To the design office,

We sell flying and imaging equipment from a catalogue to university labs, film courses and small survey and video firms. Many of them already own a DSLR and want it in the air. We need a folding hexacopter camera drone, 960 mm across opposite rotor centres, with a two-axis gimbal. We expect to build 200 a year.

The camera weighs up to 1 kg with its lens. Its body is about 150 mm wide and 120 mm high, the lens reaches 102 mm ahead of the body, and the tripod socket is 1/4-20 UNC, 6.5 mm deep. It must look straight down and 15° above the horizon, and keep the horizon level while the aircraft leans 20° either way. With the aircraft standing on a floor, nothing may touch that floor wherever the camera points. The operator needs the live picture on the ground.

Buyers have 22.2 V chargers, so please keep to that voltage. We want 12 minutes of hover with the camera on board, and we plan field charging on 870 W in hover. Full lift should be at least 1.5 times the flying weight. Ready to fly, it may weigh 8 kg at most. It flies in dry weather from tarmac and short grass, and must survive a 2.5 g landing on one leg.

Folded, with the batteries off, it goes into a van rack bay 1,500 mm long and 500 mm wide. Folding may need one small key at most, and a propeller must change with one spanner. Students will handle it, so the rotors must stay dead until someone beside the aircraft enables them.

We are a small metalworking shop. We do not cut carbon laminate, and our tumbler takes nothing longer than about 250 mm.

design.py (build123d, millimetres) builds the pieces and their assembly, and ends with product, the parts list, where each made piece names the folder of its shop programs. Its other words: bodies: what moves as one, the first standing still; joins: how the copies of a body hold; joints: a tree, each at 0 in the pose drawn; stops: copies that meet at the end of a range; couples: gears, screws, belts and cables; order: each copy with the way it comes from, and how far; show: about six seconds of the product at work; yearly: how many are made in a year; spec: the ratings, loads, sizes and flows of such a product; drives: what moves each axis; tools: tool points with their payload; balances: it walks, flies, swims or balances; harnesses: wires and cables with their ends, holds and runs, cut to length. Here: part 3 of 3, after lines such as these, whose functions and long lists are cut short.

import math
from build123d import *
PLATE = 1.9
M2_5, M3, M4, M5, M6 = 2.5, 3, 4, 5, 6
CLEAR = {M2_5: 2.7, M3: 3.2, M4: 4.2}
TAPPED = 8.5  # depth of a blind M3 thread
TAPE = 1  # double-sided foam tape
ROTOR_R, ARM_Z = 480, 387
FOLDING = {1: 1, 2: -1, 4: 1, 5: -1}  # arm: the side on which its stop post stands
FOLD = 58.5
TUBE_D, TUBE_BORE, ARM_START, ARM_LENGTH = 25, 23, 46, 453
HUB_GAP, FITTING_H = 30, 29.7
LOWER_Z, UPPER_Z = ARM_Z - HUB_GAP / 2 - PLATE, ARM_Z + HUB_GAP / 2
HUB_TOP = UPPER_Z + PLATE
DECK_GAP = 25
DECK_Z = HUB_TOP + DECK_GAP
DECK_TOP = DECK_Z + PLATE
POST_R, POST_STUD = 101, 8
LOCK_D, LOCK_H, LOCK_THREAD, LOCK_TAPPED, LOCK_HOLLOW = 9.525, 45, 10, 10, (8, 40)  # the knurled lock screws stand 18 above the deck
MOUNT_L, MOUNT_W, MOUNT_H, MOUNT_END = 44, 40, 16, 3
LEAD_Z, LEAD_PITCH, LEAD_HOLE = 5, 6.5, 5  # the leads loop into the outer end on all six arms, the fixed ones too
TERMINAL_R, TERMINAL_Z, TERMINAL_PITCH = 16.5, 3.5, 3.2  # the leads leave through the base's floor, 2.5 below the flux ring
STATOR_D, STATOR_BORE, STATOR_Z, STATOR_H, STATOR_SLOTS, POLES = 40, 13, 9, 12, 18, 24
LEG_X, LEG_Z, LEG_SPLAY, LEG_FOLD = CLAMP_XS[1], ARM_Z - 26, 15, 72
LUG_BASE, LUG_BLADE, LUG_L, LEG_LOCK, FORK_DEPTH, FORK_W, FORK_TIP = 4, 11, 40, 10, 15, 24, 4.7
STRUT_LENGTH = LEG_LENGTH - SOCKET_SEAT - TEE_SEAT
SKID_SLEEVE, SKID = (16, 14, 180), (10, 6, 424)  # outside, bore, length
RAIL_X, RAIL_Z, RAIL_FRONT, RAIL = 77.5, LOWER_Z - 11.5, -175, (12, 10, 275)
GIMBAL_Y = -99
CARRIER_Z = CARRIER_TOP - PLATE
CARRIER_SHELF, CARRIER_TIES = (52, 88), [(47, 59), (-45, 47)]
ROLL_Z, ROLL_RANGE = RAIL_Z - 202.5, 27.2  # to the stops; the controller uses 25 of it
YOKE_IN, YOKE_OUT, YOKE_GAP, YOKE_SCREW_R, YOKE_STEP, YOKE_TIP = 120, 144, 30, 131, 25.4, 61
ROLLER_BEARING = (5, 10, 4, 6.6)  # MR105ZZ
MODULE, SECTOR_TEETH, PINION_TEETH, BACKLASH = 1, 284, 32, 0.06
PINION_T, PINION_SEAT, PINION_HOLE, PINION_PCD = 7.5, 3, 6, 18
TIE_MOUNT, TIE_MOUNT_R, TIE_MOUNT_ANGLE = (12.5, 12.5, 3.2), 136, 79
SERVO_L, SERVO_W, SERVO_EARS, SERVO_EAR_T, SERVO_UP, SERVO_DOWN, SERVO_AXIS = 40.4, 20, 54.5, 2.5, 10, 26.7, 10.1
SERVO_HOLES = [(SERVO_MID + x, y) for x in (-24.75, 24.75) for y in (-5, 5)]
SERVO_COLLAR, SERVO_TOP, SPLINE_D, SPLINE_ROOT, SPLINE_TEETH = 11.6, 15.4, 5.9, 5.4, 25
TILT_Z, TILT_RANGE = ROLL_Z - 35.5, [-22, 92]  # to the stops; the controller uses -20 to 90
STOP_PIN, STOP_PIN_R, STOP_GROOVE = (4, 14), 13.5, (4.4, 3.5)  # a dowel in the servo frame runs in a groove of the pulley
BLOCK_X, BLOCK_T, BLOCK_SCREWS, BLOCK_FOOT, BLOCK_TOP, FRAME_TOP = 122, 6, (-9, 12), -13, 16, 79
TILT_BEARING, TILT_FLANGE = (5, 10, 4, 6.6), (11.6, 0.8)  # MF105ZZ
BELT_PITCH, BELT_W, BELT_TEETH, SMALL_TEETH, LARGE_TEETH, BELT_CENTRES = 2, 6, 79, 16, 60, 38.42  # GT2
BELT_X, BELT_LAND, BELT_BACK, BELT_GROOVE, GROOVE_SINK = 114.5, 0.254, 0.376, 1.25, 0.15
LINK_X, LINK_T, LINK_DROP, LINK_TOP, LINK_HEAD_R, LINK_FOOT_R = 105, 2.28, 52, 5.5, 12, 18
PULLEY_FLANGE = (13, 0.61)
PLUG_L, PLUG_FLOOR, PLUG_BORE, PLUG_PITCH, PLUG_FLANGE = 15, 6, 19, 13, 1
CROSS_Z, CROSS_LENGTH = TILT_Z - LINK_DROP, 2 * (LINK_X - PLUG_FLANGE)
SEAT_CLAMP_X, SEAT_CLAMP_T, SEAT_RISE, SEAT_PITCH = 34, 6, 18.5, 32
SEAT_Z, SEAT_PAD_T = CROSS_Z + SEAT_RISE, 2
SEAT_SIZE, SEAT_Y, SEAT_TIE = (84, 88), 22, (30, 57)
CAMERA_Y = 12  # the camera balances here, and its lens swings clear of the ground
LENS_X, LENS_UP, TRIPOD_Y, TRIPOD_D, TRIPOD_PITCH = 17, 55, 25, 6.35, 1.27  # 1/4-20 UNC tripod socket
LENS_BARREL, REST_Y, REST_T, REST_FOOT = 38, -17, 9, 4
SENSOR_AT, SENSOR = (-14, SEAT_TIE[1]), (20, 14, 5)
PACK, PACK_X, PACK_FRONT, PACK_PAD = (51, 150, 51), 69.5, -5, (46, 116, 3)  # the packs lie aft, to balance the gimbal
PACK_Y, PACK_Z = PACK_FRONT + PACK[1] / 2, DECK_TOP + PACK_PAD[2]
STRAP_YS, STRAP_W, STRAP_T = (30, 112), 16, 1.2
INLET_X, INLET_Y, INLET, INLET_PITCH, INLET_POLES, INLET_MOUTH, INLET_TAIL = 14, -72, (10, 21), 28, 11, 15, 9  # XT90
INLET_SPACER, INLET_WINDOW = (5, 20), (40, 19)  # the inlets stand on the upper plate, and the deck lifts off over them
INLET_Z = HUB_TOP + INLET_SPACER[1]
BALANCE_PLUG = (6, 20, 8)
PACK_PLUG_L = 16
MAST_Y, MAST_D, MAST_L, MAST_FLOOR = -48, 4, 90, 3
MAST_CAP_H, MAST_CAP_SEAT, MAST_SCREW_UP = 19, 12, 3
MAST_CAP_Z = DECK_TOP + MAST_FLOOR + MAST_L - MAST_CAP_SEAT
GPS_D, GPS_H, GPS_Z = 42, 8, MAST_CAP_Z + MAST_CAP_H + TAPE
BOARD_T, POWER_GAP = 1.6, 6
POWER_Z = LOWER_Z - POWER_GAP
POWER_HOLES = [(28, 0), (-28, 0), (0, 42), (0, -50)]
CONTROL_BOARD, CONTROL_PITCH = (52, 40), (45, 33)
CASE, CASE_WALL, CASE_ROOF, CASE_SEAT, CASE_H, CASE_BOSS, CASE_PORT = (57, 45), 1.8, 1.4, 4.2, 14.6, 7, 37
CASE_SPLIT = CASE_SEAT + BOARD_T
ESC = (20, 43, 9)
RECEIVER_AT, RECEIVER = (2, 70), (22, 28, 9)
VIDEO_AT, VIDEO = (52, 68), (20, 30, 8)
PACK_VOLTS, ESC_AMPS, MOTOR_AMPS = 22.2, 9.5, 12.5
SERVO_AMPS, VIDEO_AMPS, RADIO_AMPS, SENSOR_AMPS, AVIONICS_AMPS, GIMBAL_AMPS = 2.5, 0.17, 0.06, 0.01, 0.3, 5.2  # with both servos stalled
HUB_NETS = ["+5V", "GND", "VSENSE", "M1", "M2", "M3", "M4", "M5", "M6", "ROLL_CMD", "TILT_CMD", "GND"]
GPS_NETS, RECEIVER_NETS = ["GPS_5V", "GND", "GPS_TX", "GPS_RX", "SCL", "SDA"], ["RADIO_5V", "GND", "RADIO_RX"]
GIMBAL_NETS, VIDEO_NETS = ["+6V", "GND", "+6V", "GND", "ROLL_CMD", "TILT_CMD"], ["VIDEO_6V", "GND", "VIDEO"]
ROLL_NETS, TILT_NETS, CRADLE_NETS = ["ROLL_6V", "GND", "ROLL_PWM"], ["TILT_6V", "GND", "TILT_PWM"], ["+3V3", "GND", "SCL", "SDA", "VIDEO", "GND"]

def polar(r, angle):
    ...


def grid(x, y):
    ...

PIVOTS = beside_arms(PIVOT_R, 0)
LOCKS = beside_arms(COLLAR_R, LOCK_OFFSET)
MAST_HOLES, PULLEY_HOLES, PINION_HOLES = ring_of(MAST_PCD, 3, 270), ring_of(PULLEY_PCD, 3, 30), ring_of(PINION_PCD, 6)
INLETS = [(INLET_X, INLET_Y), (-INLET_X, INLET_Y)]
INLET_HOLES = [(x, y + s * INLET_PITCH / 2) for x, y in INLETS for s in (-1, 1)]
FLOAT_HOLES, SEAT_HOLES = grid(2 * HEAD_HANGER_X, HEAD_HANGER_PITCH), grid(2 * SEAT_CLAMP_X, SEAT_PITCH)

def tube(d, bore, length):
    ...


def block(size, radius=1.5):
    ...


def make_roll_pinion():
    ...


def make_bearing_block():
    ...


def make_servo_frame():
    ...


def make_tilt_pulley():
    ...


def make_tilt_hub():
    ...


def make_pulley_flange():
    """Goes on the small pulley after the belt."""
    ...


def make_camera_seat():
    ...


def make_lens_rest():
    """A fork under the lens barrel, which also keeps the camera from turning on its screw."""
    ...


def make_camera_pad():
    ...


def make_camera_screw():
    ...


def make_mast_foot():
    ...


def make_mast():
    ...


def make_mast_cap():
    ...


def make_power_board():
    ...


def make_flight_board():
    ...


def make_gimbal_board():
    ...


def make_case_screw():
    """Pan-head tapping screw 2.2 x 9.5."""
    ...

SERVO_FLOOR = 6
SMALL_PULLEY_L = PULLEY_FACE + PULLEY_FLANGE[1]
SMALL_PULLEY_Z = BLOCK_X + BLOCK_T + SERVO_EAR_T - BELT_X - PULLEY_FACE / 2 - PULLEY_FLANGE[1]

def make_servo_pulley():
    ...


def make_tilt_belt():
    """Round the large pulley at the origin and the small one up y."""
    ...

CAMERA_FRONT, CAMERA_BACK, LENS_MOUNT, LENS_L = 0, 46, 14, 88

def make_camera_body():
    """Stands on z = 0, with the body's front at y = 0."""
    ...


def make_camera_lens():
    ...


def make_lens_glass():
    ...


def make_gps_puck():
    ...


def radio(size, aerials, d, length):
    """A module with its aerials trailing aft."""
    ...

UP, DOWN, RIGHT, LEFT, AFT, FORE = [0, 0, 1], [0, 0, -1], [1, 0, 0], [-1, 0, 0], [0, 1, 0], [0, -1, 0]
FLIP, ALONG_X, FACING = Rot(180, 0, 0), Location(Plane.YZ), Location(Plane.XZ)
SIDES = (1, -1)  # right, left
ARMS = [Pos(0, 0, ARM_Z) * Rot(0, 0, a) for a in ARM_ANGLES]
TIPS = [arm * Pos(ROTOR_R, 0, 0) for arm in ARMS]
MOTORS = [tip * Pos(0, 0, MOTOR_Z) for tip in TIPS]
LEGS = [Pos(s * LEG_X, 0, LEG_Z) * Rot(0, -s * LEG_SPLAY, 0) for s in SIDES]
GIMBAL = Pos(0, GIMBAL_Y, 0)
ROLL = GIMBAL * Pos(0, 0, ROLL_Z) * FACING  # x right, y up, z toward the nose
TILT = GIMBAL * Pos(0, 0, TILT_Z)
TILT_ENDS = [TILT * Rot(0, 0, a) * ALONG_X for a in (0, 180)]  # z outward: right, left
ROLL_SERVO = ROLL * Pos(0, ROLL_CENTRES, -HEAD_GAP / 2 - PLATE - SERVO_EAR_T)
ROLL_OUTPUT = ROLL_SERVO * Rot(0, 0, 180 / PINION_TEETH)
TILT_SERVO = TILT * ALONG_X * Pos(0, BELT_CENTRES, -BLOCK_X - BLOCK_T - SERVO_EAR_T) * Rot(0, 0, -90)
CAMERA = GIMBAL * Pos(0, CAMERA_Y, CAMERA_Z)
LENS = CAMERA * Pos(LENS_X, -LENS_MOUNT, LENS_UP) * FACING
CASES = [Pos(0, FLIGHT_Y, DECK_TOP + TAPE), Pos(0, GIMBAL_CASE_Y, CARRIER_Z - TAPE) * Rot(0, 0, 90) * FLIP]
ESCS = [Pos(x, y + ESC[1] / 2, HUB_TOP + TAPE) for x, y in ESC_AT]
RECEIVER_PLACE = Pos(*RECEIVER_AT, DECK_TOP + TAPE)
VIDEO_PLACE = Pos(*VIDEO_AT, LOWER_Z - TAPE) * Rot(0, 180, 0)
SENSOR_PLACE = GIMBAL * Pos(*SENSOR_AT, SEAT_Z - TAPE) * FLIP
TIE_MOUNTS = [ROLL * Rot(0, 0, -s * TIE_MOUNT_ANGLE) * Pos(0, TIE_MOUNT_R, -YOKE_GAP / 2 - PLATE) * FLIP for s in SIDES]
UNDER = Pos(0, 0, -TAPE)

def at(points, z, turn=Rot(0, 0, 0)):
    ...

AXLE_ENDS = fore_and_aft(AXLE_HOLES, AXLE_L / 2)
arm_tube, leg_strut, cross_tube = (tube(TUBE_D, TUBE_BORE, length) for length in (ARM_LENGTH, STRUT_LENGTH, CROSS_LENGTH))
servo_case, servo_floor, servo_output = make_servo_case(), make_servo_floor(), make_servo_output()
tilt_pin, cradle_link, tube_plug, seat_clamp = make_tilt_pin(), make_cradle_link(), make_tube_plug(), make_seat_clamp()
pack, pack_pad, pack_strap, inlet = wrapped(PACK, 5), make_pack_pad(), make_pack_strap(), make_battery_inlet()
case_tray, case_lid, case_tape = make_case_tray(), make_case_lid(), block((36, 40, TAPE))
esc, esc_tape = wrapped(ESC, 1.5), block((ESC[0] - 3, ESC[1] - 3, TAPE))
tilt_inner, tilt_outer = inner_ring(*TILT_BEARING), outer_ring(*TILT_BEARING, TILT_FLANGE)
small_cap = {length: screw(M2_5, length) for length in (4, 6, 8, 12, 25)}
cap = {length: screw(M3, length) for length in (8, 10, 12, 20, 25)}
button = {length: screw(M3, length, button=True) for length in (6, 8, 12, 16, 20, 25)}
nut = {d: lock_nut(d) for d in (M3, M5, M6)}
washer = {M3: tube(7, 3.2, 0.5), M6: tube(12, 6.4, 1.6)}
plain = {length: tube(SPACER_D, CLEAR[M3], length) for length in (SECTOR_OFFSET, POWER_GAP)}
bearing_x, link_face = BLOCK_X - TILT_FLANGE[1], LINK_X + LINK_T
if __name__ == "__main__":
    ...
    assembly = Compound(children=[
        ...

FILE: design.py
        *[p * servo_output for p in (ROLL_OUTPUT, TILT_SERVO)],  # Servo output
        *[servo * p * washer[M3] for servo in (ROLL_SERVO, TILT_SERVO) for p in at(SERVO_HOLES, 0, FLIP)],  # Servo washer
        *[ROLL_SERVO * p * cap[10] for p in at(SERVO_HOLES, -0.5, FLIP)],  # Roll servo screw
        *[ROLL_SERVO * p * nut[M3] for p in at(SERVO_HOLES, SERVO_EAR_T + PLATE)],  # Roll servo nut
        *[TILT_SERVO * p * cap[8] for p in at(SERVO_HOLES, -0.5, FLIP)],  # Tilt servo screw
        ROLL_OUTPUT * Pos(0, 0, SERVO_TOP - PINION_SEAT) * make_roll_pinion(),  # Roll pinion-1
        TILT_SERVO * Pos(0, 0, SMALL_PULLEY_Z) * make_servo_pulley(),  # Servo pulley-1
        ROLL_SERVO * Pos(0, 0, SERVO_TOP - PINION_SEAT + PINION_T) * button[8],  # Spline screw-1
        TILT_SERVO * Pos(0, 0, SMALL_PULLEY_Z + SMALL_PULLEY_L + PULLEY_FLANGE[1]) * button[8],  # Spline screw-2
        TILT_SERVO * Pos(0, 0, SMALL_PULLEY_Z + SMALL_PULLEY_L) * make_pulley_flange(),  # Pulley flange-1
        TILT * ALONG_X * Pos(0, STOP_PIN_R, -BLOCK_X - STOP_PIN[1] / 2) * tube(STOP_PIN[0], 0, STOP_PIN[1]),  # Tilt stop pin-1
        TILT * ALONG_X * Pos(0, 0, -BLOCK_X) * make_servo_frame(),  # Servo frame-1
        TILT_ENDS[1] * Pos(0, 0, -BLOCK_X) * make_bearing_block(),  # Bearing block-1
        *[p * Pos(0, 0, bearing_x) * tilt_outer for p in TILT_ENDS],  # Tilt bearing outer
        *[p * Pos(0, 0, bearing_x) * tilt_inner for p in TILT_ENDS],  # Tilt bearing inner
        *[p * Pos(0, 0, bearing_x + TILT_BEARING[2]) * FLIP * tilt_pin for p in TILT_ENDS],  # Tilt pin
        *[p * Pos(0, 0, LINK_X) * FLIP * nut[M5] for p in TILT_ENDS],  # Tilt nut
        TILT_ENDS[0] * Pos(0, 0, link_face) * make_tilt_hub(),  # Tilt hub-1
        TILT_ENDS[1] * Pos(0, 0, link_face) * make_tilt_pulley(),  # Tilt pulley-1
        TILT_ENDS[1] * Pos(0, 0, BELT_X) * make_tilt_belt(),  # Tilt belt-1
        *[TILT_ENDS[1] * p * button[8] for p in at(PULLEY_HOLES, LINK_X, FLIP)],  # Pulley screw
        *[p * Pos(0, 0, LINK_X) * cradle_link for p in TILT_ENDS],  # Cradle link
        *[p * Pos(0, -LINK_DROP, LINK_X) * FLIP * tube_plug for p in TILT_ENDS],  # Tube plug
        *[p * Pos(s * PLUG_PITCH / 2, -LINK_DROP, link_face) * button[8] for p in TILT_ENDS for s in SIDES],  # Link screw
        TILT_ENDS[0] * Pos(0, -LINK_DROP, -CROSS_LENGTH / 2) * cross_tube,  # Cross tube-1
        *[TILT_ENDS[1] * Pos(0, -LINK_DROP, s * SEAT_CLAMP_X) * seat_clamp for s in SIDES],  # Seat clamp
        GIMBAL * Pos(0, 0, SEAT_Z) * make_camera_seat(),  # Camera seat-1
        *[GIMBAL * p * button[8] for p in at(SEAT_HOLES[1::2], SEAT_Z + PLATE)],  # Seat screw
        *[GIMBAL * p * button[25] for p in at(SEAT_HOLES[0::2], SEAT_Z + PLATE)],  # Seat pinch screw
        GIMBAL * Pos(0, 0, SEAT_Z + PLATE) * make_camera_pad(),  # Camera pad-1
        GIMBAL * Pos(LENS_X, REST_Y, SEAT_Z + PLATE) * FACING * make_lens_rest(),  # Lens rest-1
        GIMBAL * Pos(LENS_X, REST_Y, SEAT_Z + PLATE + REST_FOOT) * cap[12],  # Lens rest screw-1
        GIMBAL * Pos(LENS_X, REST_Y, SEAT_Z) * FLIP * nut[M3],  # Lens rest nut-1
        GIMBAL * Pos(LENS_X, CAMERA_Y + TRIPOD_Y, SEAT_Z) * make_camera_screw(),  # Camera screw-1
        CAMERA * make_camera_body(),  # Camera body-1
        LENS * make_camera_lens(),  # Camera lens-1
        LENS * Pos(0, 0, LENS_L - 9) * make_lens_glass(),  # Lens glass-1
        SENSOR_PLACE * block(SENSOR),  # Cradle sensor-1
        SENSOR_PLACE * UNDER * block((*SENSOR[:2], TAPE)),  # Sensor tape-1
        *[Pos(s * PACK_X, PACK_Y, PACK_Z) * pack for s in SIDES],  # Battery pack
        *[Pos(s * (PACK_X - (PACK[0] + BALANCE_PLUG[0]) / 2), PACK_FRONT + 16, PACK_Z + 38) * block(BALANCE_PLUG, 0.5) for s in SIDES],  # Balance plug
        *[Pos(s * PACK_X, PACK_Y, DECK_TOP) * pack_pad for s in SIDES],  # Pack pad
        *[Pos(s * PACK_X, y, DECK_Z) * pack_strap for s in SIDES for y in STRAP_YS],  # Pack strap
        *[p * inlet for p in at(INLETS, INLET_Z)],  # Battery inlet
        *[p * block((*INLET, PACK_PLUG_L), 3) for p in at(INLETS, INLET_Z + INLET_MOUTH)],  # Pack plug
        *[p * tube(INLET_SPACER[0], CLEAR[M2_5], INLET_SPACER[1]) for p in at(INLET_HOLES, HUB_TOP)],  # Inlet spacer
        *[p * small_cap[25] for p in at(INLET_HOLES, UPPER_Z, FLIP)],  # Inlet screw
        Pos(0, MAST_Y, DECK_TOP) * make_mast_foot(),  # Mast foot-1
        *[Pos(0, MAST_Y, 0) * p * small_cap[6] for p in at(MAST_HOLES, DECK_Z, FLIP)],  # Mast screw
        Pos(0, MAST_Y, DECK_TOP + MAST_FLOOR) * make_mast(),  # Mast-1
        Pos(0, MAST_Y, MAST_CAP_Z) * make_mast_cap(),  # Mast cap-1
        Pos(MAST_D / 2 + 4, MAST_Y, MAST_CAP_Z + MAST_SCREW_UP) * ALONG_X * small_cap[4],  # Mast cap screw-1
        Pos(0, MAST_Y, GPS_Z) * make_gps_puck(),  # GPS puck-1
        Pos(0, MAST_Y, GPS_Z) * UNDER * tube(28, 0, TAPE),  # GPS tape-1
        Pos(0, 0, POWER_Z) * Rot(0, 180, 0) * make_power_board(),  # Power board-1
        *[p * plain[POWER_GAP] for p in at(POWER_HOLES, POWER_Z)],  # Board spacer
        *[p * button[16] for p in at(POWER_HOLES, POWER_Z - BOARD_T, FLIP)],  # Board screw
        *[p * nut[M3] for p in at(POWER_HOLES, LOWER_Z + PLATE)],  # Board nut
        CASES[0] * Pos(0, 0, CASE_SEAT) * make_flight_board(),  # Flight board-1
        CASES[1] * Pos(0, 0, CASE_SEAT) * make_gimbal_board(),  # Gimbal board-1
        *[p * case_tray for p in CASES],  # Case tray
        *[p * Pos(0, 0, CASE_SPLIT) * case_lid for p in CASES],  # Case lid
        *[case * p * make_case_screw() for case in CASES for p in at(grid(*CONTROL_PITCH), 2.1, FLIP)],  # Case screw
        *[p * UNDER * case_tape for p in CASES],  # Case tape
        *[p * esc for p in ESCS],  # Speed controller
        *[p * UNDER * esc_tape for p in ESCS],  # Speed controller tape
        RECEIVER_PLACE * radio(RECEIVER, (-8, -3), 1.4, 60),  # Receiver-1
        RECEIVER_PLACE * UNDER * block((*RECEIVER[:2], TAPE)),  # Receiver tape-1
        VIDEO_PLACE * radio(VIDEO, (0,), 7, 75),  # Video transmitter-1
        VIDEO_PLACE * UNDER * block((*VIDEO[:2], TAPE)),  # Video tape-1
    ])


# ---------------------------------------------------------------- pieces
def made(material, finish, *names):
    return {name: {"folder": name.lower().replace(" ", "_"), "material": material, "finish": finish} for name in names}


def bought(what, finish, *names, **more):
    return {name: {"bought": what, "finish": finish, **more} for name in names}


def thread(d, pitch, start, end, male=False):
    return {"male": male, "d": d, "pitch": pitch, "from": list(start), "to": list(end)}


def tapped_spacer(name, length):
    return bought(f"aluminium round spacer M3 x {length}, threaded, outside 6", BLACK, name, material="aluminium", grams=0.06 * length,
                  threads=[thread(M3, 0.5, (0, 0, 0), (0, 0, length))])


def carbon_tube(name, d, bore, length):
    """Sold cut to length; it weighs 1.55 g/cm3."""
    return bought(f"roll-wrapped carbon fibre tube {d} x {bore}, {length:.0f} long", CARBON, name, material="carbon fibre",
                  grams=round(1.55e-3 * math.pi / 4 * (d * d - bore * bore) * length, 1))


ALLOY, HARD_ALLOY = "aluminium 6061-T6", "aluminium 7075-T6"
CARBON, BLACK, ORANGE, STEEL = "#232326 plastic", "black anodised", "#d2601a anodised", "blackened steel"
STATOR = "frameless brushless outrunner motor 4012, 18 slots, 24 poles, 0.2 mm insulated laminations, N42SH magnets, 400 KV, 22.2 V, 500 W"
SERVO = "hobby servo standard 60 g, digital, metal gears, five-turn position control, 0.65 N m, 0.07 s, 6 V, 2.5 A stalled"
LIPO = "lithium polymer battery pack 6S 22.2 V 5000 mAh 30C, XT90 lead"
DSLR = "DSLR camera with wide zoom lens and its own battery"
XT90 = "XT90 connector pair, panel inlet and anti-spark cable plug, 45 A, 90 A peak"
FOAM_TAPE = "double-sided foam tape 1 mm"
PIECES = {
    **made(HARD_ALLOY, BLACK, "Lower plate", "Upper plate", "Battery deck", "Motor plate", "Carrier plate", "Head front plate", "Head rear plate",
           "Horseshoe plate", "Camera seat"),
    **made(ALLOY, ORANGE, "Centre ring", "Mount top", "Mount bottom"),
    **made(ALLOY, BLACK, "Arm clamp", "Arm saddle", "Root fitting", "Lock collar", "Motor base", "Motor bell", "Leg lug", "Leg socket", "Rail hanger",
           "Rail clamp", "Head hanger", "Head spacer", "Servo frame", "Bearing block", "Tilt pulley", "Roll pinion", "Seat clamp", "Mast foot"),
    **made(HARD_ALLOY, BLACK, "Propeller adapter", "Camera screw", "Mast"),
    **made(ALLOY, "aluminium", "Floating plate", "Cradle link", "Tilt hub", "Tube plug", "Mast cap", "Roller axle", "Axle washer", "Pulley flange"),
    **made("stainless steel 303", "stainless steel", "Pivot sleeve", "Tilt pin", "Arm lock screw"),
    **made("stainless steel 420", "stainless steel", "Motor shaft"),
    **made("mild steel S235", "black paint", "Flux ring"),
    **made("PA6-GF30", "#c9c3ba plastic", "Propeller CW", "Propeller CCW"),
    **made("PETG", "black plastic", "Tee", "Lens rest"),
    **made("acetal (POM)", "black plastic", "Roller", "Roll sector"),
    **made("ABS", "black plastic", "Skid bush"),
    **made("PETG", "dark grey plastic", "Case tray", "Case lid"),
    **made("rubber EPDM", "black rubber", "Skid buffer", "Camera pad", "Pack pad"),
    **made("FR4", "white plastic", "Power board"),
    **made("FR4", "green plastic", "Flight board", "Gimbal board"),
    **made("silicone", "black rubber", "Isolator", "Lead grommet"),
    **carbon_tube("Arm tube", TUBE_D, TUBE_BORE, ARM_LENGTH), **carbon_tube("Leg strut", TUBE_D, TUBE_BORE, STRUT_LENGTH),
    **carbon_tube("Cross tube", TUBE_D, TUBE_BORE, CROSS_LENGTH), **carbon_tube("Rail", *RAIL),
    **carbon_tube("Skid sleeve", *SKID_SLEEVE), **carbon_tube("Skid", *SKID),
    **bought("ISO4762 M2.5x4", STEEL, "Mast cap screw"),
    **bought("ISO4762 M2.5x6", STEEL, "Motor plate screw", "Mast screw"),
    **bought("ISO4762 M2.5x8", STEEL, "Adapter screw"),
    **bought("ISO4762 M2.5x12", STEEL, "Mount screw", "Collar screw"),
    **bought("ISO4762 M2.5x25", STEEL, "Inlet screw"),
    **bought("ISO4762 M3x8", STEEL, "Tilt servo screw"),
    **bought("ISO4762 M3x10", STEEL, "Roll servo screw"),
    **bought("ISO4762 M3x12", STEEL, "Pivot screw"),
    **bought("ISO4762 M3x12", "stainless steel", "Lens rest screw"),
    **bought("ISO4762 M3x20", STEEL, "Tee screw"),
    **bought("ISO4762 M3x25", STEEL, "Clamp screw"),
    **bought("ISO7380 M3x6 with thread lock", STEEL, "Motor screw", "Hanger screw", "Cheek screw"),
    **bought("ISO7380 M3x8 with thread lock", STEEL, "Deck screw", "Carrier screw", "Floating plate screw", "Head screw", "Horseshoe screw", "Sector front screw",
             "Spline screw", "Pulley screw", "Link screw", "Seat screw", "Axle screw", "Pivot foot screw", "Post screw"),
    **bought("ISO7380 M3x12", STEEL, "Lug screw", "Roll stop screw"),
    **bought("ISO7380 M3x16", STEEL, "Board screw"),
    **bought("ISO7380 M3x20", STEEL, "Rail pinch screw", "Sector rear screw"),
    **bought("ISO7380 M3x25", STEEL, "Seat pinch screw"),
    **bought("ISO7380 M4x25", "stainless steel", "Leg lock screw"),
    **bought("TAPPING 2.2x9.5", "zinc steel", "Case screw"),
    **bought("ISO10511 M3", "zinc steel", "Tee nut", "Roll servo nut", "Board nut", "Lens rest nut"),
    **bought("ISO7040 M5", "zinc steel", "Tilt nut"),
    **bought("ISO7040 M6", STEEL, "Propeller nut"),
    **bought("ISO7089 M3", "zinc steel", "Servo washer", "Tee washer"),
    **bought("ISO7089 M6", STEEL, "Propeller washer"),
    **bought("ISO2338 4x24", "stainless steel", "Leg pin"),
    **bought("ISO2338 4x14", "stainless steel", "Tilt stop pin"),
    **bought("DIN6799 3.2", STEEL, "Shaft clip", flexible=True),
    **bought("shim ring 4 x 5.6 x 0.5, brass", "brass", "Shaft shim", material="brass", grams=0.05),
    **bought("BEARING 684", "steel", "Motor bearing outer", "Motor bearing inner"),
    **bought("ball bearing MR105ZZ 5 x 10 x 4", "steel", "Roller bearing outer", "Roller bearing inner", material="steel"),
    **bought("flanged ball bearing MF105ZZ 5 x 10 x 4", "steel", "Tilt bearing outer", "Tilt bearing inner", material="steel"),
    **bought("aluminium round spacer M2.5 x 20, plain, outside 5", BLACK, "Inlet spacer", material="aluminium", grams=0.75),
    **bought("aluminium round spacer M3 x 5, plain, outside 6", BLACK, "Sector rear spacer", "Roll stop", material="aluminium", grams=0.3),
    **bought("nylon spacer sleeve M3 x 6, outside 6", "white plastic", "Board spacer", material="PA6", grams=0.15),
    **bought("aluminium round standoff M3 x 30, male-female, outside 6", BLACK, "Stop post", material="aluminium", grams=2.3,
             threads=[thread(M3, 0.5, (0, 0, 0), (0, 0, TAPPED)), thread(M3, 0.5, (0, 0, HUB_GAP), (0, 0, HUB_GAP + POST_STUD), male=True)]),
    **tapped_spacer("Deck spacer", DECK_GAP), **tapped_spacer("Horseshoe spacer", YOKE_GAP), **tapped_spacer("Sector front spacer", 20),
    **bought("rubber grommet for a 15 mm hole, 15 x 12, 6 mm panel", "black rubber", "Rail grommet", material="rubber", grams=1),
    **bought(STATOR + ": wound stator", "steel", "Stator core", material="laminated silicon steel", grams=58),
    **bought(STATOR + ": wound stator", "copper", "Stator winding", material="copper", grams=32),
    **bought(STATOR + ": rotor magnets", "nickel", "Magnet ring", material="neodymium", grams=10),
    **bought(SERVO, ORANGE, "Servo case", material="aluminium", grams=54),
    **bought(SERVO, "black plastic", "Servo floor", material="pa6, glass-filled", grams=4.8),
    **bought(SERVO, "brass", "Servo output", material="brass", grams=1.2, threads=[thread(M3, 0.5, (0, 0, SERVO_TOP), (0, 0, SERVO_TOP - 5))]),
    **bought("timing pulley GT2, 16 teeth, 6 mm belt, 25-tooth servo spline", "aluminium", "Servo pulley", material="aluminium 6061", grams=1.4),
    **bought("timing belt round-tooth 2 mm, 6 wide, endless, 158 long, 79 teeth", "black rubber", "Tilt belt", material="rubber", grams=1.2, flexible=True),
    **bought(DSLR, "#1b1b1c plastic", "Camera body", material="PC", grams=620,
             threads=[thread(TRIPOD_D, TRIPOD_PITCH, (LENS_X, TRIPOD_Y, 0), (LENS_X, TRIPOD_Y, 6.5))]),
    **bought(DSLR, "#1b1b1c plastic", "Camera lens", material="PC", grams=350),
    **bought(DSLR, "#1a1016 paint", "Lens glass", material="glass", grams=30),
    **bought(LIPO, "#1565c0 plastic", "Battery pack", material="lithium polymer", grams=770),
    **bought(LIPO, "white plastic", "Balance plug", material="PA6", grams=1),
    **bought("hook-and-loop battery strap 16 x 250", "black fabric", "Pack strap", material="fabric", grams=3, flexible=True),
    **bought(XT90, "black plastic", "Pack plug", material="PA6", grams=7),
    **bought(XT90, "black plastic", "Battery inlet", material="PA6", grams=9,
             threads=[thread(M2_5, 0.45, (0, s * INLET_PITCH / 2, 0), (0, s * INLET_PITCH / 2, 4)) for s in SIDES]),
    **bought("brushless speed controller 40 A, 6S, opto, sleeved, 3.5 mm sockets", "black plastic", "Speed controller", material="FR4", grams=20),
    **bought("self-adhesive cable tie mount 12.5 x 12.5", "black plastic", "Tie mount", material="PA6", grams=0.3),
    **bought("GPS and compass module 5 V 0.3 W", "#2a2a2c plastic", "GPS puck", material="ABS", grams=18),
    **bought("2.4 GHz radio receiver, serial output, 5 V 0.3 W", "black plastic", "Receiver", material="ABS", grams=10),
    **bought("5.8 GHz video transmitter 25 mW, 6 V 1 W, with aerial", "black plastic", "Video transmitter", material="aluminium", grams=18),
    **bought("inertial sensor module, six axes, I2C, 3.3 V", "black plastic", "Cradle sensor", material="ABS", grams=3),
    **{name: {"bought": f"{FOAM_TAPE}, {size}", "finish": "dark grey rubber", "material": "foam", "grams": 0.3} for name, size in (
        ("Sensor tape", "20 x 14"), ("GPS tape", "28 round"), ("Case tape", "36 x 40"), ("Speed controller tape", "17 x 40"),
        ("Receiver tape", "22 x 28"), ("Video tape", "20 x 30"))},
}


# ---------------------------------------------------------------- bodies, joints, joins and order
def some(name, count, group=0):
    """The copies of one set: some("Motor screw", 4, 1) is Motor screw-5 to -8."""
    return [f"{name}-{group * count + n + 1}" for n in range(count)]


def each(k, *names):
    return [f"{name}-{k + 1}" for name in names]


def point(place, x=0.0, y=0.0, z=0.0):
    return [round(v, 3) for v in (place * Pos(x, y, z)).position]


def way(place, direction):
    return [round(v, 6) for v in (place * Pos(*direction)).position - place.position]


def put(copies, direction=None, travel=40):
    step = {"put": [copies] if isinstance(copies, str) else copies}
    return {**step, "from": direction, "travel": travel} if direction else step


def group(name, *steps):
    return {"group": name, "steps": list(steps)}


def hinge(name, on, place, axis, **more):
    return {"name": name, "type": "hinge", "on": on, "moves": name, "at": point(place), "axis": axis, **more}


def lock_screw(name, on, place, axis, pitch, length):
    return {"name": name, "type": "screw", "on": on, "moves": name, "at": point(place), "axis": axis, "pitch": pitch,
            "range": [0, 360 * math.ceil(length / pitch)], "comes_out": True}


bodies, joints, joins, stops, couples, drives, order = {"frame": ["Lower plate-1"]}, [], [], [], [], [], []
ARM_BODY = {k: f"arm {k + 1}" if k in FOLDING else "frame" for k in range(6)}
BLADES_ASIDE = {1: {"rotor 2": 5}, 2: {"rotor 3": 5}}  # a hand turns these propellers clear before their arms fold

# Screws in metal threads are set with medium threadlocker; the arms' and legs' lock screws, which come out, have a nylon patch.
# To fold an arm, its thumb screw is taken right out; through a second hole it then locks the arm folded. The packs come off for transport.
for n, (k, side) in enumerate(FOLDING.items()):
    lock = lock_screw(f"arm lock {k + 1}", ARM_BODY[k], Pos(*LOCKS[n], HUB_TOP), UP, 0.7, LOCK_THREAD + 1)
    bodies[lock["name"]] = each(n, "Arm lock screw")
    bodies[ARM_BODY[k]] = each(n, "Root fitting", "Lock collar", "Collar screw")
    joints += [hinge(ARM_BODY[k], "frame", Pos(*PIVOTS[n], ARM_Z), [0, 0, -side], range=[0, FOLD],
                     after={lock["name"]: lock["range"][1], **BLADES_ASIDE.get(k, {})}, holds_by=[*each(n, "Arm lock screw"), "Upper plate-1"]), lock]
    stops += [{"joint": ARM_BODY[k], "at": 0, "between": each(k, "Arm tube") + each(n, "Stop post")},
              {"joint": ARM_BODY[k], "at": FOLD, "between": each(n, "Lock collar") + each((k - side) % 6, "Arm tube")}]
    joins += [[*each(n, "Root fitting"), *each(k, "Arm tube"), "glue"], [*each(n, "Lock collar"), *each(k, "Arm tube"), "clamp"]]

# Both bearings of a motor are pressed into the bare base by their outer rings. The shaft slides through them until the bell's hub lies on the
# upper inner ring, and shim and clip close the stack under the lower one, so that the bell goes on and comes off by hand.
# Bells and propellers are balanced by hand. Each boom is bonded and clamped with its root and its mount flat on one level table,
# which sets the rotor upright and carries the booms until the hub is closed; a collar is pinched last, with its lock screw in.
for k, arm in enumerate(ARMS):
    rotor, inward = f"rotor {k + 1}", way(arm, LEFT)
    outers, inners = some("Motor bearing outer", 2, k), some("Motor bearing inner", 2, k)
    propeller_copy = f"Propeller {'CCW' if k % 2 else 'CW'}-{k // 2 + 1}"
    bodies[ARM_BODY[k]] += (each(k, "Arm tube", "Mount top", "Mount bottom", "Motor plate", "Motor base", "Stator core", "Stator winding") + outers
                            + some("Mount screw", 4, k) + some("Motor plate screw", 4, k) + some("Motor screw", 4, k) + some("Lead grommet", 3, k))
    bodies[rotor] = (each(k, "Motor bell", "Flux ring", "Magnet ring", "Motor shaft", "Shaft shim", "Shaft clip", "Propeller adapter", "Propeller washer",
                          "Propeller nut") + inners + some("Adapter screw", 3, k) + [propeller_copy])
    joints.append(hinge(rotor, ARM_BODY[k], MOTORS[k] * Pos(0, 0, STATOR_Z), UP if k % 2 else DOWN))
    # 400 KV is 0.024 N m per ampere: 12.5 A without end, 21 A peak. A rotor lifts its 12 N share at 5400 rpm, and 24 N at 7700.
    drives.append({"joint": rotor, "by": each(k, "Stator core", "Magnet ring"), "rated": 0.28, "peak": 0.48, "speed": 7700 * 6})
    joins += [[*each(k, a, b), how] for a, b, how in (
        ("Mount top", "Arm tube", "clamp"), ("Mount bottom", "Arm tube", "clamp"), ("Stator core", "Motor base", "glue"),
        ("Motor shaft", "Motor bell", "press"), ("Flux ring", "Motor bell", "glue"), ("Magnet ring", "Flux ring", "glue"))]
    joins += [[ring, *each(k, "Motor base"), "press"] for ring in outers]
    joins += [[copy, *each(k, "Mount top"), "snap"] for copy in some("Lead grommet", 3, k)]
    root = []
    if k in FOLDING:
        n = list(FOLDING).index(k)
        root = [put(each(n, "Lock collar"), inward, 60), put(each(n, "Collar screw"), [0, 0, FOLDING[k]]), put(each(n, "Root fitting"), inward)]
    order += [
        group(f"bell {k + 1}", put(each(k, "Motor bell")), put(each(k, "Motor shaft"), DOWN), put(each(k, "Flux ring"), DOWN), put(each(k, "Magnet ring"), DOWN)),
        group(f"motor {k + 1}", put(each(k, "Motor base")), put([outers[1], inners[1]], UP), put([outers[0], inners[0]], DOWN),
              put(each(k, "Stator core", "Stator winding"), UP), put(f"@bell {k + 1}", UP), put(each(k, "Shaft shim"), DOWN),
              {"put": each(k, "Shaft clip"), "path": [[4.4 * v for v in inward], [0, 0, -15]]},
              put(each(k, "Propeller adapter"), UP), put(some("Adapter screw", 3, k), UP)),
        group(f"power unit {k + 1}", put(f"@motor {k + 1}"), put(each(k, "Motor plate"), DOWN), put(some("Motor screw", 4, k), DOWN)),
        group(f"boom {k + 1}", put(each(k, "Mount top")), put(some("Lead grommet", 3, k), way(arm, RIGHT), 10),
              put(f"@power unit {k + 1}", UP), put(some("Motor plate screw", 4, k), UP), put(each(k, "Arm tube"), DOWN),
              put(each(k, "Mount bottom"), DOWN), put(some("Mount screw", 4, k), DOWN), *root)]

for k, (leg, side) in enumerate(zip(LEGS, SIDES)):
    name = "right leg" if side > 0 else "left leg"
    bushes, buffers = some("Skid bush", 2, k), some("Skid buffer", 2, k)
    lock = lock_screw(f"{name} lock", name, leg * Pos(0, 0, -LEG_LOCK), FORE, 0.7, 26)
    bodies[name] = (each(k, "Leg socket", "Leg pin", "Leg strut", "Tee", "Skid sleeve", "Skid") + bushes + buffers
                    + some("Tee screw", 2, k) + some("Tee washer", 4, k) + some("Tee nut", 2, k))
    bodies[lock["name"]] = each(k, "Leg lock screw")
    joints += [hinge(name, "frame", leg, [0, -side, 0], range=[0, LEG_FOLD], lifted=True, after={lock["name"]: lock["range"][1]},
                     holds_by=each(k, "Leg lock screw", "Leg lug")), lock]
    stops += [{"joint": name, "at": 0, "between": each(k, "Leg socket", "Leg lug")},
              {"joint": name, "at": LEG_FOLD, "between": each(k, "Leg socket") + each(3 * k, "Arm tube")}]
    joins += [[*each(k, "Leg strut", "Leg socket"), "glue"], [*each(k, "Leg pin", "Leg socket"), "press"]]
    joins += [[*each(k, "Tee", "Leg strut"), "clamp"], [*each(k, "Tee", "Skid sleeve"), "glue"]]
    joins += [[bush, held, "glue"] for bush in bushes for held in each(k, "Skid sleeve", "Skid")] + [[buffer, *each(k, "Skid"), "press"] for buffer in buffers]
    order.append(group(name, put(each(k, "Tee")), put(each(k, "Skid sleeve"), FORE, 120), put(each(k, "Leg strut"), way(leg, UP)),
                       put(some("Tee washer", 2, 2 * k), way(leg, RIGHT)), put(some("Tee washer", 2, 2 * k + 1), way(leg, LEFT)),
                       put(some("Tee screw", 2, k), way(leg, RIGHT)), put(some("Tee nut", 2, k), way(leg, LEFT)),
                       put(bushes[0], FORE), put(bushes[1], AFT), put(each(k, "Skid"), FORE, 340), put(buffers[0], FORE), put(buffers[1], AFT),
                       put(each(k, "Leg socket"), way(leg, UP))))

bodies["roll"] = (some("Horseshoe plate", 2) + some("Horseshoe spacer", 3) + some("Horseshoe screw", 12) + some("Cheek screw", 2)
                  + some("Roll stop", 2) + some("Roll stop screw", 2) + ["Tilt stop pin-1"]
                  + [copy for name in ("rear spacer", "front spacer", "rear screw", "front screw") for copy in some(f"Sector {name}", 4)]
                  + each(0, "Roll sector", "Servo frame", "Bearing block", "Tilt belt") + each(1, "Servo case", "Servo floor")
                  + some("Servo washer", 4, 1) + some("Tilt servo screw", 4) + some("Tilt bearing outer", 2) + some("Tie mount", 2))
bodies["tilt"] = (each(0, "Cross tube", "Tilt hub", "Tilt pulley", "Camera seat", "Camera pad", "Camera screw", "Camera body", "Camera lens", "Lens glass",
                       "Lens rest", "Lens rest screw", "Lens rest nut", "Cradle sensor", "Sensor tape") + some("Pulley screw", 3) + some("Link screw", 4)
                  + [copy for name in ("Tilt bearing inner", "Tilt pin", "Tilt nut", "Cradle link", "Tube plug", "Seat clamp", "Seat screw", "Seat pinch screw")
                     for copy in some(name, 2)])
bodies["roll servo"] = each(0, "Servo output", "Roll pinion", "Spline screw")
bodies["tilt servo"] = ["Servo output-2", "Servo pulley-1", "Pulley flange-1", "Spline screw-2"]
joints += [hinge("roll", "frame", ROLL, FORE, range=[-ROLL_RANGE, ROLL_RANGE]), hinge("tilt", "roll", TILT, RIGHT, range=TILT_RANGE),
           hinge("roll servo", "frame", ROLL_SERVO * Pos(0, 0, SERVO_UP), FORE), hinge("tilt servo", "roll", TILT_SERVO * Pos(0, 0, SERVO_UP), RIGHT)]
couples += [{"follows": "roll servo", "drive": "roll", "ratio": -SECTOR_TEETH / PINION_TEETH, "between": ["Roll pinion-1", "Roll sector-1"]},
            {"follows": "tilt servo", "drive": "tilt", "ratio": LARGE_TEETH / SMALL_TEETH, "between": ["Servo pulley-1", "Tilt pulley-1"], "belt": "Tilt belt-1"}]
stops += [{"joint": "roll", "at": s * ROLL_RANGE, "between": [copy, "Head rear plate-1"]} for s, copy in zip((-1, 1), some("Roll stop", 2))]
stops += [{"joint": "tilt", "at": angle, "between": ["Tilt pulley-1", "Tilt stop pin-1"]} for angle in TILT_RANGE]
joins += [["Tilt bearing outer-1", "Bearing block-1", "press"], ["Tilt bearing outer-2", "Servo frame-1", "press"], ["Tilt stop pin-1", "Servo frame-1", "press"]]
# The servos stall at 0.65 N m and run 860 degrees a second. Roll, geared 8.9 to 1, stalls at 5.8 N m and runs 97 degrees a second, 63 at its rating;
# tilt is geared 3.75 to 1, and the belt's teeth set its limit. Each pulse sets an angle, which the servo holds by its own five-turn potentiometer
# (roll uses 1.3 turns of it, tilt 1.2); the cradle's sensor only trims that angle, so that without it the gimbal stands still.
drives += [{"joint": "roll", "by": each(0, "Servo case", "Servo output"), "rated": 2, "peak": 5, "speed": 60},
           {"joint": "tilt", "by": each(1, "Servo case", "Servo output"), "rated": 0.5, "peak": 1.5, "speed": 120}]
for k, place in enumerate(AXLE_ENDS):
    name = f"roller {k + 1}"
    bodies[name] = each(k, "Roller", "Roller bearing outer")
    joints.append(hinge(name, "frame", place * Pos(0, 0, ROLLER_BEARING[2] / 2), FORE))
    joins.append([*bodies[name], "press"])
    couples.append({"follows": name, "drive": "roll", "between": each(k, "Roller") + each(k // 4, "Horseshoe plate"), "friction": True})
    order.append(group(name, put(each(k, "Roller")), put(each(k, "Roller bearing outer", "Roller bearing inner"), way(place, DOWN))))

joins += [[*each(n, half), *each(3 * (n // 2), "Arm tube"), "clamp"] for half in ("Arm saddle", "Arm clamp") for n in range(4)]
for n in range(4):
    joins += [[*each(n, "Rail grommet", "Rail hanger"), "snap"], [*each(n, "Rail grommet"), *each(n // 2, "Rail"), "press"],
              [*each(n, "Rail clamp"), *each(n // 2, "Rail"), "clamp"], [*each(n, "Pack strap"), *each(n // 2, "Battery pack"), "tie"],
              [*each(n, "Pack strap"), "Battery deck-1", "tie"]]  # the strap closes on itself by hook and loop
joins += [[copy, plate, "snap"] for copy in some("Isolator", 6) for plate in ("Carrier plate-1", "Floating plate-1")]
joins += [[copy, "Cross tube-1", "glue"] for copy in some("Tube plug", 2)] + [[copy, "Cross tube-1", "clamp"] for copy in some("Seat clamp", 2)]
joins += [[copy, "Battery deck-1", "glue"] for copy in some("Pack pad", 2)] + [["Camera pad-1", "Camera seat-1", "glue"], ["Mast-1", "Mast foot-1", "glue"]]
joins += [[copy, "Horseshoe plate-2", "glue"] for copy in some("Tie mount", 2)]
TAPED = [("Sensor tape-1", "Cradle sensor-1", "Camera seat-1"), ("GPS tape-1", "GPS puck-1", "Mast cap-1"), ("Case tape-1", "Case tray-1", "Battery deck-1"),
         ("Case tape-2", "Case tray-2", "Carrier plate-1"), ("Receiver tape-1", "Receiver-1", "Battery deck-1"),
         ("Video tape-1", "Video transmitter-1", "Lower plate-1"), *[(*each(k, "Speed controller tape", "Speed controller"), "Upper plate-1") for k in range(6)]]
joins += [[tape, other, "glue"] for tape, *others in TAPED for other in others]

for k, board in enumerate(("Flight", "Gimbal")):
    order.append(group(f"{board.lower()} controller", put(each(k, "Case tray")), put(f"{board} board-1", way(CASES[k], UP)),
                       put(each(k, "Case lid"), way(CASES[k], UP)), put(some("Case screw", 4, k), way(CASES[k], DOWN))))
for k in range(4):
    order.append(group(f"axle {k + 1}", put(each(k, "Roller axle")), put(f"@roller {k + 1}", FORE), put(f"@roller {k + 5}", AFT),
                       put(each(k, "Axle washer"), FORE), put(each(k + 4, "Axle washer"), AFT)))
order += [
    group("left pivot", put("Servo frame-1"), put(each(1, "Tilt bearing outer", "Tilt bearing inner"), RIGHT)),
    group("tilt drive", put(each(1, "Servo case", "Servo floor", "Servo output")), put("Servo pulley-1", RIGHT)),

    group("cradle", put("Cross tube-1"), put("Seat clamp-1", LEFT, 90), put("Seat clamp-2", RIGHT, 90), put("Tube plug-1", RIGHT), put("Tube plug-2", LEFT),
          put("Cradle link-2", LEFT), put(some("Link screw", 2, 1), LEFT), put("Tilt pulley-1", LEFT), put(some("Pulley screw", 3), RIGHT),
          put("Tilt belt-1", LEFT), put("Cradle link-1", RIGHT), put(some("Link screw", 2), RIGHT), put("Camera seat-1", UP, 80),
          put(some("Seat screw", 2) + some("Seat pinch screw", 2), UP), put("Camera pad-1", UP), put("Sensor tape-1", DOWN), put("Cradle sensor-1", DOWN),
          put("Lens rest-1", UP), put("Lens rest screw-1", UP), put("Lens rest nut-1", DOWN)),
    group("roll drive", put("Head rear plate-1"), put(each(0, "Servo case", "Servo floor", "Servo output"), AFT), put(some("Servo washer", 4), AFT),
          put(some("Roll servo screw", 4), AFT), put(some("Roll servo nut", 4), FORE), put("Roll pinion-1", FORE), put("Spline screw-1", FORE),
          put("@axle 3", FORE), put("Axle screw-7", AFT), put("@axle 4", FORE), put("Axle screw-8", AFT)),
    group("vibration mount", put("Carrier plate-1"), put(some("Rail clamp", 4), UP), put(some("Carrier screw", 4), DOWN),
          put(some("Isolator", 6), UP), put("Floating plate-1", UP), put("Case tape-2", DOWN), put("@gimbal controller", DOWN)),
    group("gimbal", put("Horseshoe plate-2"), put(some("Sector rear spacer", 4) + some("Horseshoe spacer", 3) + ["Bearing block-1"], FORE),
          put(each(0, "Tilt bearing outer", "Tilt bearing inner"), LEFT), put("@left pivot", FORE), put(some("Horseshoe screw", 12)[7:] + ["Cheek screw-2"], AFT),
          put(some("Roll stop", 2), AFT), put(some("Roll stop screw", 2), AFT),
          put("Roll sector-1", FORE), put(some("Sector front spacer", 4), FORE), put(some("Sector rear screw", 4), AFT), put("Horseshoe plate-1", FORE),
          put(some("Horseshoe screw", 7) + some("Sector front screw", 4) + ["Cheek screw-1"], FORE),
          put("@cradle", DOWN, 70),
          put("Tilt hub-1", DOWN), put("Tilt pin-1", RIGHT), put("Tilt pin-2", LEFT), put("Tilt nut-1", LEFT), put("Tilt nut-2", RIGHT),
          put("@tilt drive", LEFT), put(some("Servo washer", 4, 1), LEFT), put(some("Tilt servo screw", 4), LEFT),  # slid up to tension the belt
          put("Pulley flange-1", RIGHT), put("Spline screw-2", RIGHT), put("Tilt stop pin-1", LEFT), put("@roll drive", UP, 80),
          put("@axle 1", DOWN, 25), put("Axle screw-5", AFT), put("@axle 2", DOWN, 25), put("Axle screw-6", AFT),
          put(some("Head spacer", 2) + some("Head hanger", 2), UP), put(some("Head screw", 4, 1), AFT),
          put("Head front plate-1", FORE), put(some("Axle screw", 4) + some("Head screw", 4), FORE),
          put(some("Tie mount", 2), AFT), put("@vibration mount", UP), put(some("Floating plate screw", 4), UP)),
    group("hub top", put("Upper plate-1"), put(some("Deck spacer", 7)[4:], UP), put(some("Deck screw", 10)[7:], DOWN),
          put(some("Inlet spacer", 4), UP), put(some("Battery inlet", 2), UP), put(some("Inlet screw", 4), DOWN)),
    group("deck", put("Battery deck-1"), put("Mast foot-1", UP), put(some("Mast screw", 3), DOWN),
          put("Mast-1", UP), put("Mast cap-1", UP), put("Mast cap screw-1", RIGHT),
          put(["GPS tape-1", "Case tape-1", "Receiver tape-1"] + some("Pack pad", 2), UP), put(["GPS puck-1", "Receiver-1"], UP), put("@flight controller", UP)),
    put("Lower plate-1"),
    put("Leg lug-1", DOWN), put(some("Arm saddle", 2), UP), put(some("Lug screw", 4), DOWN),
    put("Leg lug-2", DOWN), put(some("Arm saddle", 2, 1), UP), put(some("Lug screw", 4, 1), DOWN),
    put(some("Pivot sleeve", 4), UP), put(some("Pivot foot screw", 4), DOWN),
    put(some("Stop post", 4), UP), put(some("Post screw", 4), DOWN),  # the posts' studs locate the upper plate
    put(some("Rail hanger", 4), DOWN),
    put(some("Hanger screw", 8), UP), put(some("Rail grommet", 4), FORE, 20),
    put(some("Board spacer", 4), DOWN), put("Power board-1", DOWN), put(some("Board screw", 4), DOWN), put(some("Board nut", 4), UP),
    *[put(f"@boom {k + 1}", UP) for k in range(6)], put(some("Arm clamp", 4), UP), put("@hub top", UP), put(some("Deck spacer", 4), UP),
    put(some("Clamp screw", 8), UP), put("Centre ring-1", UP), put(some("Pivot screw", 4), UP),
    put(some("Arm lock screw", 4), UP, 50), put(some("Speed controller tape", 6), UP), put(some("Speed controller", 6), UP),
    put("@deck", UP), put(some("Deck screw", 7), UP), put("Video tape-1", DOWN), put("Video transmitter-1", DOWN),
    put("@right leg", way(LEGS[0], DOWN)), put("@left leg", way(LEGS[1], DOWN)), put(some("Leg pin", 2), FORE, 30), put(some("Leg lock screw", 2), FORE, 30),
    put("@gimbal", DOWN, 60), put(some("Rail", 2), FORE, 260), put(some("Rail pinch screw", 4), DOWN, 22),
    {"put": each(0, "Camera body", "Camera lens", "Lens glass"), "path": [[0, 0, 25], [0, -130, 0]]}, put("Camera screw-1", DOWN, 20),
    *[put(each(k, "Battery pack", "Balance plug"), UP) for k in range(2)],
    {"put": some("Pack strap", 4), "in_place": "threaded"}, put(some("Pack plug", 2), UP, 15),
    put(some("Propeller CW", 3) + some("Propeller CCW", 3), UP), put(some("Propeller washer", 6), UP), put(some("Propeller nut", 6), UP)]


# ---------------------------------------------------------------- wiring
# VBAT, 22.2 V: two packs in parallel, 28.5 A each, by XT90 inlets and AWG10 to the power board. Pulling the plugs cuts all drives.
#   Each speed controller (40 A) takes 9.5 A, 21 A peak, by a 25 A fuse and AWG14 silicone wire (good for 29 A). It drives its motor by three
#   AWG16 silicone leads (22 A; a phase carries 0.82 of the supply), which the grommets grip beside the motor.
#   Flight packs have no cut-out, which would drop the aircraft: the flight controller reads VSENSE and lands at 3.5 V a cell.
# +5V, 0.3 A: converter on the power board, 1 A fuse behind it; by the hub cable to the flight controller, and from there by a 0.2 A
#   resettable fuse each to GPS and receiver, so that a short in either leaves the controller running.
#   The hub cable brings back the six motor pulses, which the safety switch enables, and the two gimbal commands.
# +6V, 1.45 A, 5.2 A with both servos stalled: second converter (limit 6.3 A or more), slow 5 A fuse behind it; by two AWG22 pairs on 3 A contacts
#   to the gimbal controller, and from there by a 3 A fuse to each servo and a 0.35 A one to the video transmitter.
def end(copy, by, place, spot, out, row, **more):
    return {"on": copy, "by": by, "at": point(place, *spot), "out": way(place, out), "row": way(place, row), **more}


def socket(board, number, **more):
    return {"board": f"{board} board-1", "ref": f"J{number}", **more}


def tie(copy, spot, along):
    return {"tie": copy, "at": list(spot), "along": list(along)}


def tape_down(copy, spot, along):
    return {"by": "tape", "on": copy, "at": spot, "along": along}


def pin_to_pin(nets, size, amps, pairs=1):
    """Pairs of supply and return from pin 1 on, which share the current; then the signals."""
    colours = ["red", "black"] * pairs + ["white", "yellow", "blue", "green", "orange", "brown", "grey", "violet", "pink", "black"]
    return [[net, f"a.{k + 1}", f"b.{k + 1}", f"{size} {colours[k]}", amps / pairs if k < 2 * pairs else 0.01] for k, net in enumerate(nets)]


def lead(name, after, a, b, via, wires, cover=None, **holds):
    run = ["a", *via, "b"]
    return {"name": name, "after": after, "ends": {"a": a, "b": b}, "holds": holds, "runs": [{"via": run, "cover": cover} if cover else run], "wires": wires}


def handed(side, run):
    """Mirrors the points of a run for the left side."""
    return [[side * p[0], *p[1:]] if isinstance(p, (tuple, list)) else p for p in run]


PHASES, ESC_LEAD_Z = {"U": -1, "V": 0, "W": 1}, 5.5
# For the right-hand arm of each pair: the way of the motor leads from the tube to their controller, and of its supply leads to the power board.
RING_TIES = {0: [(29.5, 3, 410), RIGHT], 5: [(29.5, -6, 410), RIGHT]}
PLATE_TAPE = [(65, 80, HUB_TOP + 3.8), (*polar(1, 120), 0)]
PHASE_WAYS = {0: [475, (58, 0, 387), (30, 1, 387), (16, 2, 392), (15, 3, 405), "ring", 33, (42, 3, 411), (50, 10, 411)],
              1: [505, (29, 50, 387), (26, 35, 387), (23, 24, 388), (15, 15, 392), (9, 11, 403), (10, 21, 412), (11, 33, 411)],
              5: [478, (29, -50, 387), (26, -35, 387), (21, -24, 388), (12, -15, 393), (12, -8, 406), "ring", 78, (46, -12, 412), (60, -32, 411), (73, -35, 411)]}
SUPPLY_WAYS = {0: [120, (51, 92, 410), (45, 104, 410), (32, 110, 407), (20, 109, 396), (13, 98, 386), (10, 83, 383)],
               1: [88, (10, 109, 407), (8, 113, 396), (6, 104, 387), (3, 84, 384)],
               5: [47, (78, 55, 409), "tape", 136, (53, 105, 410), (37, 117, 408), (25, 116, 394), (19, 101, 381), (16, 84, 381)]}
harnesses = []
for k, (tip, motor, esc_place) in enumerate(zip(TIPS, MOTORS, ESCS)):
    side, twin = (1, k) if k in PHASE_WAYS else (-1, (3 - k) % 6)
    winding, controller = each(k, "Stator winding", "Speed controller")
    grommets = {f"{phase} grommet": {"by": copy, "at": point(tip, (MOUNT_L - MOUNT_END) / 2, LEAD_PITCH * n, LEAD_Z), "along": way(tip, LEFT)}
                for (phase, n), copy in zip(PHASES.items(), some("Lead grommet", 3, k))}
    on_ring = {"ring": tie("Centre ring-1", *handed(side, RING_TIES[twin]))} if twin in RING_TIES else {}
    on_plate = {"tape": tape_down("Upper plate-1", *handed(side, PLATE_TAPE))} if "tape" in SUPPLY_WAYS[twin] else {}
    harnesses.append({
        "name": f"Motor leads {k + 1}", "after": controller,  # soldered on before the bell, and threaded as the arm is built
        "ends": {**{phase: end(winding, "solder", motor, (TERMINAL_R, TERMINAL_PITCH * n, TERMINAL_Z), RIGHT, AFT) for phase, n in PHASES.items()},
                 "esc": end(controller, "bullet", esc_place, (0, -ESC[1] / 2, ESC_LEAD_Z), FORE, RIGHT, pitch=5.5, fitted_in_place=True)},
        "holds": {"tube": {"at": point(tip, -20), "along": way(tip, LEFT)}, **on_ring, **grommets},
        "runs": [*[[phase, 40, point(tip, 28, 4 * n, 21.5), point(tip, 36, 5.5 * n, 13), f"{phase} grommet", 40, "tube"] for phase, n in PHASES.items()],
                 ["tube", *handed(side, PHASE_WAYS[twin]), "esc"]],
        "wires": [[f"{phase}{k + 1}", f"{phase}.1", f"esc.{n + 2}", "AWG16 silicone black", MOTOR_AMPS] for phase, n in PHASES.items()]})
    harnesses.append(lead(f"Speed controller leads {k + 1}", controller, end(controller, "lead", esc_place, (0, ESC[1] / 2, ESC_LEAD_Z), AFT, RIGHT, pitch=3.8),
                          socket("Power", k + 3, out=UP), handed(side, SUPPLY_WAYS[twin]),
                          pin_to_pin([f"VBAT{k + 1}", "GND"], "AWG14 silicone", MOTOR_AMPS)
                          + [[f"M{k + 1}", "a.3", "b.3", "AWG26 white", 0.01], ["GND", "a.4", "b.4", "AWG26 black", 0.01]], **on_plate))

for n, side in enumerate(SIDES):
    pack_copy, plug_copy, inlet_copy = each(n, "Battery pack", "Pack plug", "Battery inlet")
    heavy, inlet_place = pin_to_pin(["VBAT", "GND"], "AWG10 silicone", 3 * ESC_AMPS), Pos(*INLETS[n], INLET_Z)
    harnesses += [
        lead(f"Pack leads {n + 1}", plug_copy, end(pack_copy, "lead", Pos(side * PACK_X, PACK_FRONT, PACK_Z), (-19 * side, 0, 32), FORE, DOWN, pitch=6),
             end(inlet_copy, "XT90", inlet_place, (0, INLET[1] / 2, INLET_MOUTH + PACK_PLUG_L - 6), (*polar(1, 90 - 30 * side), 0), DOWN, drawn=plug_copy),
             [73], heavy),
        lead(f"Inlet wires {n + 1}", "@hub top", end(inlet_copy, "solder", inlet_place, (0, 0, -INLET_TAIL), DOWN, AFT, pitch=INLET_POLES),
             socket("Power", n + 1, out=UP), [52], heavy, "braid")]

MOUNT_TIES = [tie(f"Tie mount-{n + 1}", point(place, 0, 0, TIE_MOUNT[2] + 2.6), way(place, [side, 0, 0])) for n, (place, side) in enumerate(zip(TIE_MOUNTS, (-1, 1)))]
SHELF_TIES = [tie("Carrier plate-1", point(GIMBAL, x, y, CARRIER_Z - 2.7), RIGHT) for x, y in CARRIER_TIES]
SERVO_LEAD_Z, MAST_SIDE = SERVO_FLOOR / 2 - SERVO_DOWN, (-3.6, MAST_Y - 2)
harnesses += [
    lead("Hub cable", "Power board-1", socket("Power", 9), socket("Flight", 1, after="@deck"),
         [115, [0, 2, 395], [0, 10, 415], [-2, 28, 420], [-5, 43, 425], [-5, 44, 434], [-5, 37, 439]], pin_to_pin(HUB_NETS, "AWG28", AVIONICS_AMPS)),
    lead("GPS lead", "@flight controller", end("GPS puck-1", "lead", Pos(0, MAST_Y, GPS_Z), (0, -18, 0), DOWN, RIGHT, pitch=1.1), socket("Flight", 2),
         [39, "top", 27.5, "low", 75, [3, MAST_Y - 8, 456], [13, MAST_Y - 3, 448], [12, MAST_Y + 12, 440]], pin_to_pin(GPS_NETS, "AWG26 silicone", RADIO_AMPS), "braid",
         top=tie("Mast-1", (*MAST_SIDE, 499), DOWN), low=tie("Mast-1", (*MAST_SIDE, 472), DOWN)),
    lead("Receiver lead", "@flight controller", socket("Flight", 3), end("Receiver-1", "JST GH 3", RECEIVER_PLACE, (7, -RECEIVER[1] / 2, 6), FORE, RIGHT),
         [27], pin_to_pin(RECEIVER_NETS, "AWG28", RADIO_AMPS)),
    lead("Gimbal feed", "Rail pinch screw-1", socket("Power", 10), socket("Gimbal", 1), [80, [-50, -16, 357], [-58, -22, 346], [-46, -31, 335]],
         pin_to_pin(GIMBAL_NETS, "AWG22 silicone", GIMBAL_AMPS, pairs=2)),
    lead("Video lead", "Rail pinch screw-1", socket("Gimbal", 5), end("Video transmitter-1", "JST GH 3", VIDEO_PLACE, (0, -VIDEO[1] / 2, 4), FORE, RIGHT),
         [110, [38, -27, 336], [45, -12, 340], [48, 20, 357]], pin_to_pin(VIDEO_NETS, "AWG28", VIDEO_AMPS), "twisted"),
    lead("Roll servo lead", "Floating plate screw-1", socket("Gimbal", 2), end("Servo floor-1", "lead", ROLL_SERVO, (SERVO_AXIS, 0, SERVO_LEAD_Z), RIGHT, AFT, pitch=1.7),
         [70, [36, -54, 334], [42, -53, 325], [34, -51, 315]], pin_to_pin(ROLL_NETS, "AWG22 silicone", SERVO_AMPS)),
    lead("Tilt servo lead", "Floating plate screw-1", socket("Gimbal", 3),
         end("Servo floor-2", "lead", TILT_SERVO, (SERVO_AXIS - 6, SERVO_W / 2, SERVO_LEAD_Z), AFT, RIGHT, pitch=1.7),
         [27, "shelf", 255, [-70, -46, 330], [-80, -25, 285], [-115, -50, 230], "yoke", 52, [-139, -72, 165], [-150, -76, 156]],
         pin_to_pin(TILT_NETS, "AWG22 silicone", SERVO_AMPS), "braid", shelf=SHELF_TIES[1], yoke=MOUNT_TIES[1]),
    {"name": "Cradle cable", "after": "Floating plate screw-1",
     "ends": {"a": socket("Gimbal", 4), "sensor": end("Cradle sensor-1", "JST GH 4", SENSOR_PLACE, (SENSOR[0] / 2, 0, 2.5), RIGHT, AFT),
              "video": end("Camera body-1", "jack", CAMERA, (66, CAMERA_BACK, 22), AFT, RIGHT, exit=DOWN, after="Camera screw-1")},
     "holds": {"shelf": SHELF_TIES[0], "yoke": MOUNT_TIES[0],
               "tube": tie("Cross tube-1", point(TILT, 70, TUBE_D / 2 + 2.6, -LINK_DROP), RIGHT),
               "seat": tie("Camera seat-1", point(GIMBAL, *SEAT_TIE, SEAT_Z - 1.6), RIGHT)},
     "runs": [{"via": ["a", 25.7, "shelf", 255, [70, -38, 330], [80, -25, 285], [115, -50, 230], "yoke",
                       180, point(TILT, 138, 30, 0), point(TILT, 118, 27, -47), "tube"], "cover": "braid"},
              ["tube", 68, point(TILT, 50, 36, -45), "seat", 31, "sensor"],
              ["tube", 118, point(TILT, 50, 30, -56), point(TILT, 58, 66, -50), "video"]],
     "cables": [{"kind": "4x0.08 screened robot cable", "d": 2.7, "from": "a", "to": "sensor",
                 "cores": [[net, str(k), str(k), colour, SENSOR_AMPS] for k, (net, colour) in enumerate(zip(CRADLE_NETS, ("red", "black", "white", "yellow")), 1)]},
                {"kind": "2x0.08 screened robot cable", "d": 2.3, "from": "a", "to": "video",
                 "cores": [["VIDEO", "5", "1", "yellow", SENSOR_AMPS], ["GND", "6", "2", "black", SENSOR_AMPS]]}]}]


def flying(turns, **gimbal):
    return {"move": {**{f"rotor {k + 1}": 360 * turns for k in range(6)}, **gimbal}, "seconds": 1.3, "steady": True}


product = {
    "name": "Folding camera hexacopter",
    "yearly": 200,
    "pieces": PIECES,
    "bodies": bodies,
    "joins": joins,
    "joints": joints,
    "stops": stops,
    "couples": couples,
    "drives": drives,
    "tools": [{"on": "Camera seat-1", "at": [LENS_X, GIMBAL_Y, TILT_Z], "payload_kg": 1}],
    "balances": True,
    "order": order,
    "harnesses": harnesses,
    "show": [flying(3, tilt=-20), flying(7, tilt=90), flying(11, tilt=0, roll=25), flying(15, roll=-25), flying(18, roll=0)],
    "spec": {"grams": 6700, "volts": PACK_VOLTS, "watts": 870, "run_hours": 0.2,
             "loads": [{"on": copy, "newtons": 24, "way": UP} for copy in some("Motor plate", 2)]  # full thrust on a fixed and a folding arm
             + [{"on": "Tee-1", "newtons": 179, "way": UP}]},  # a landing at 2.5 g on one leg
}
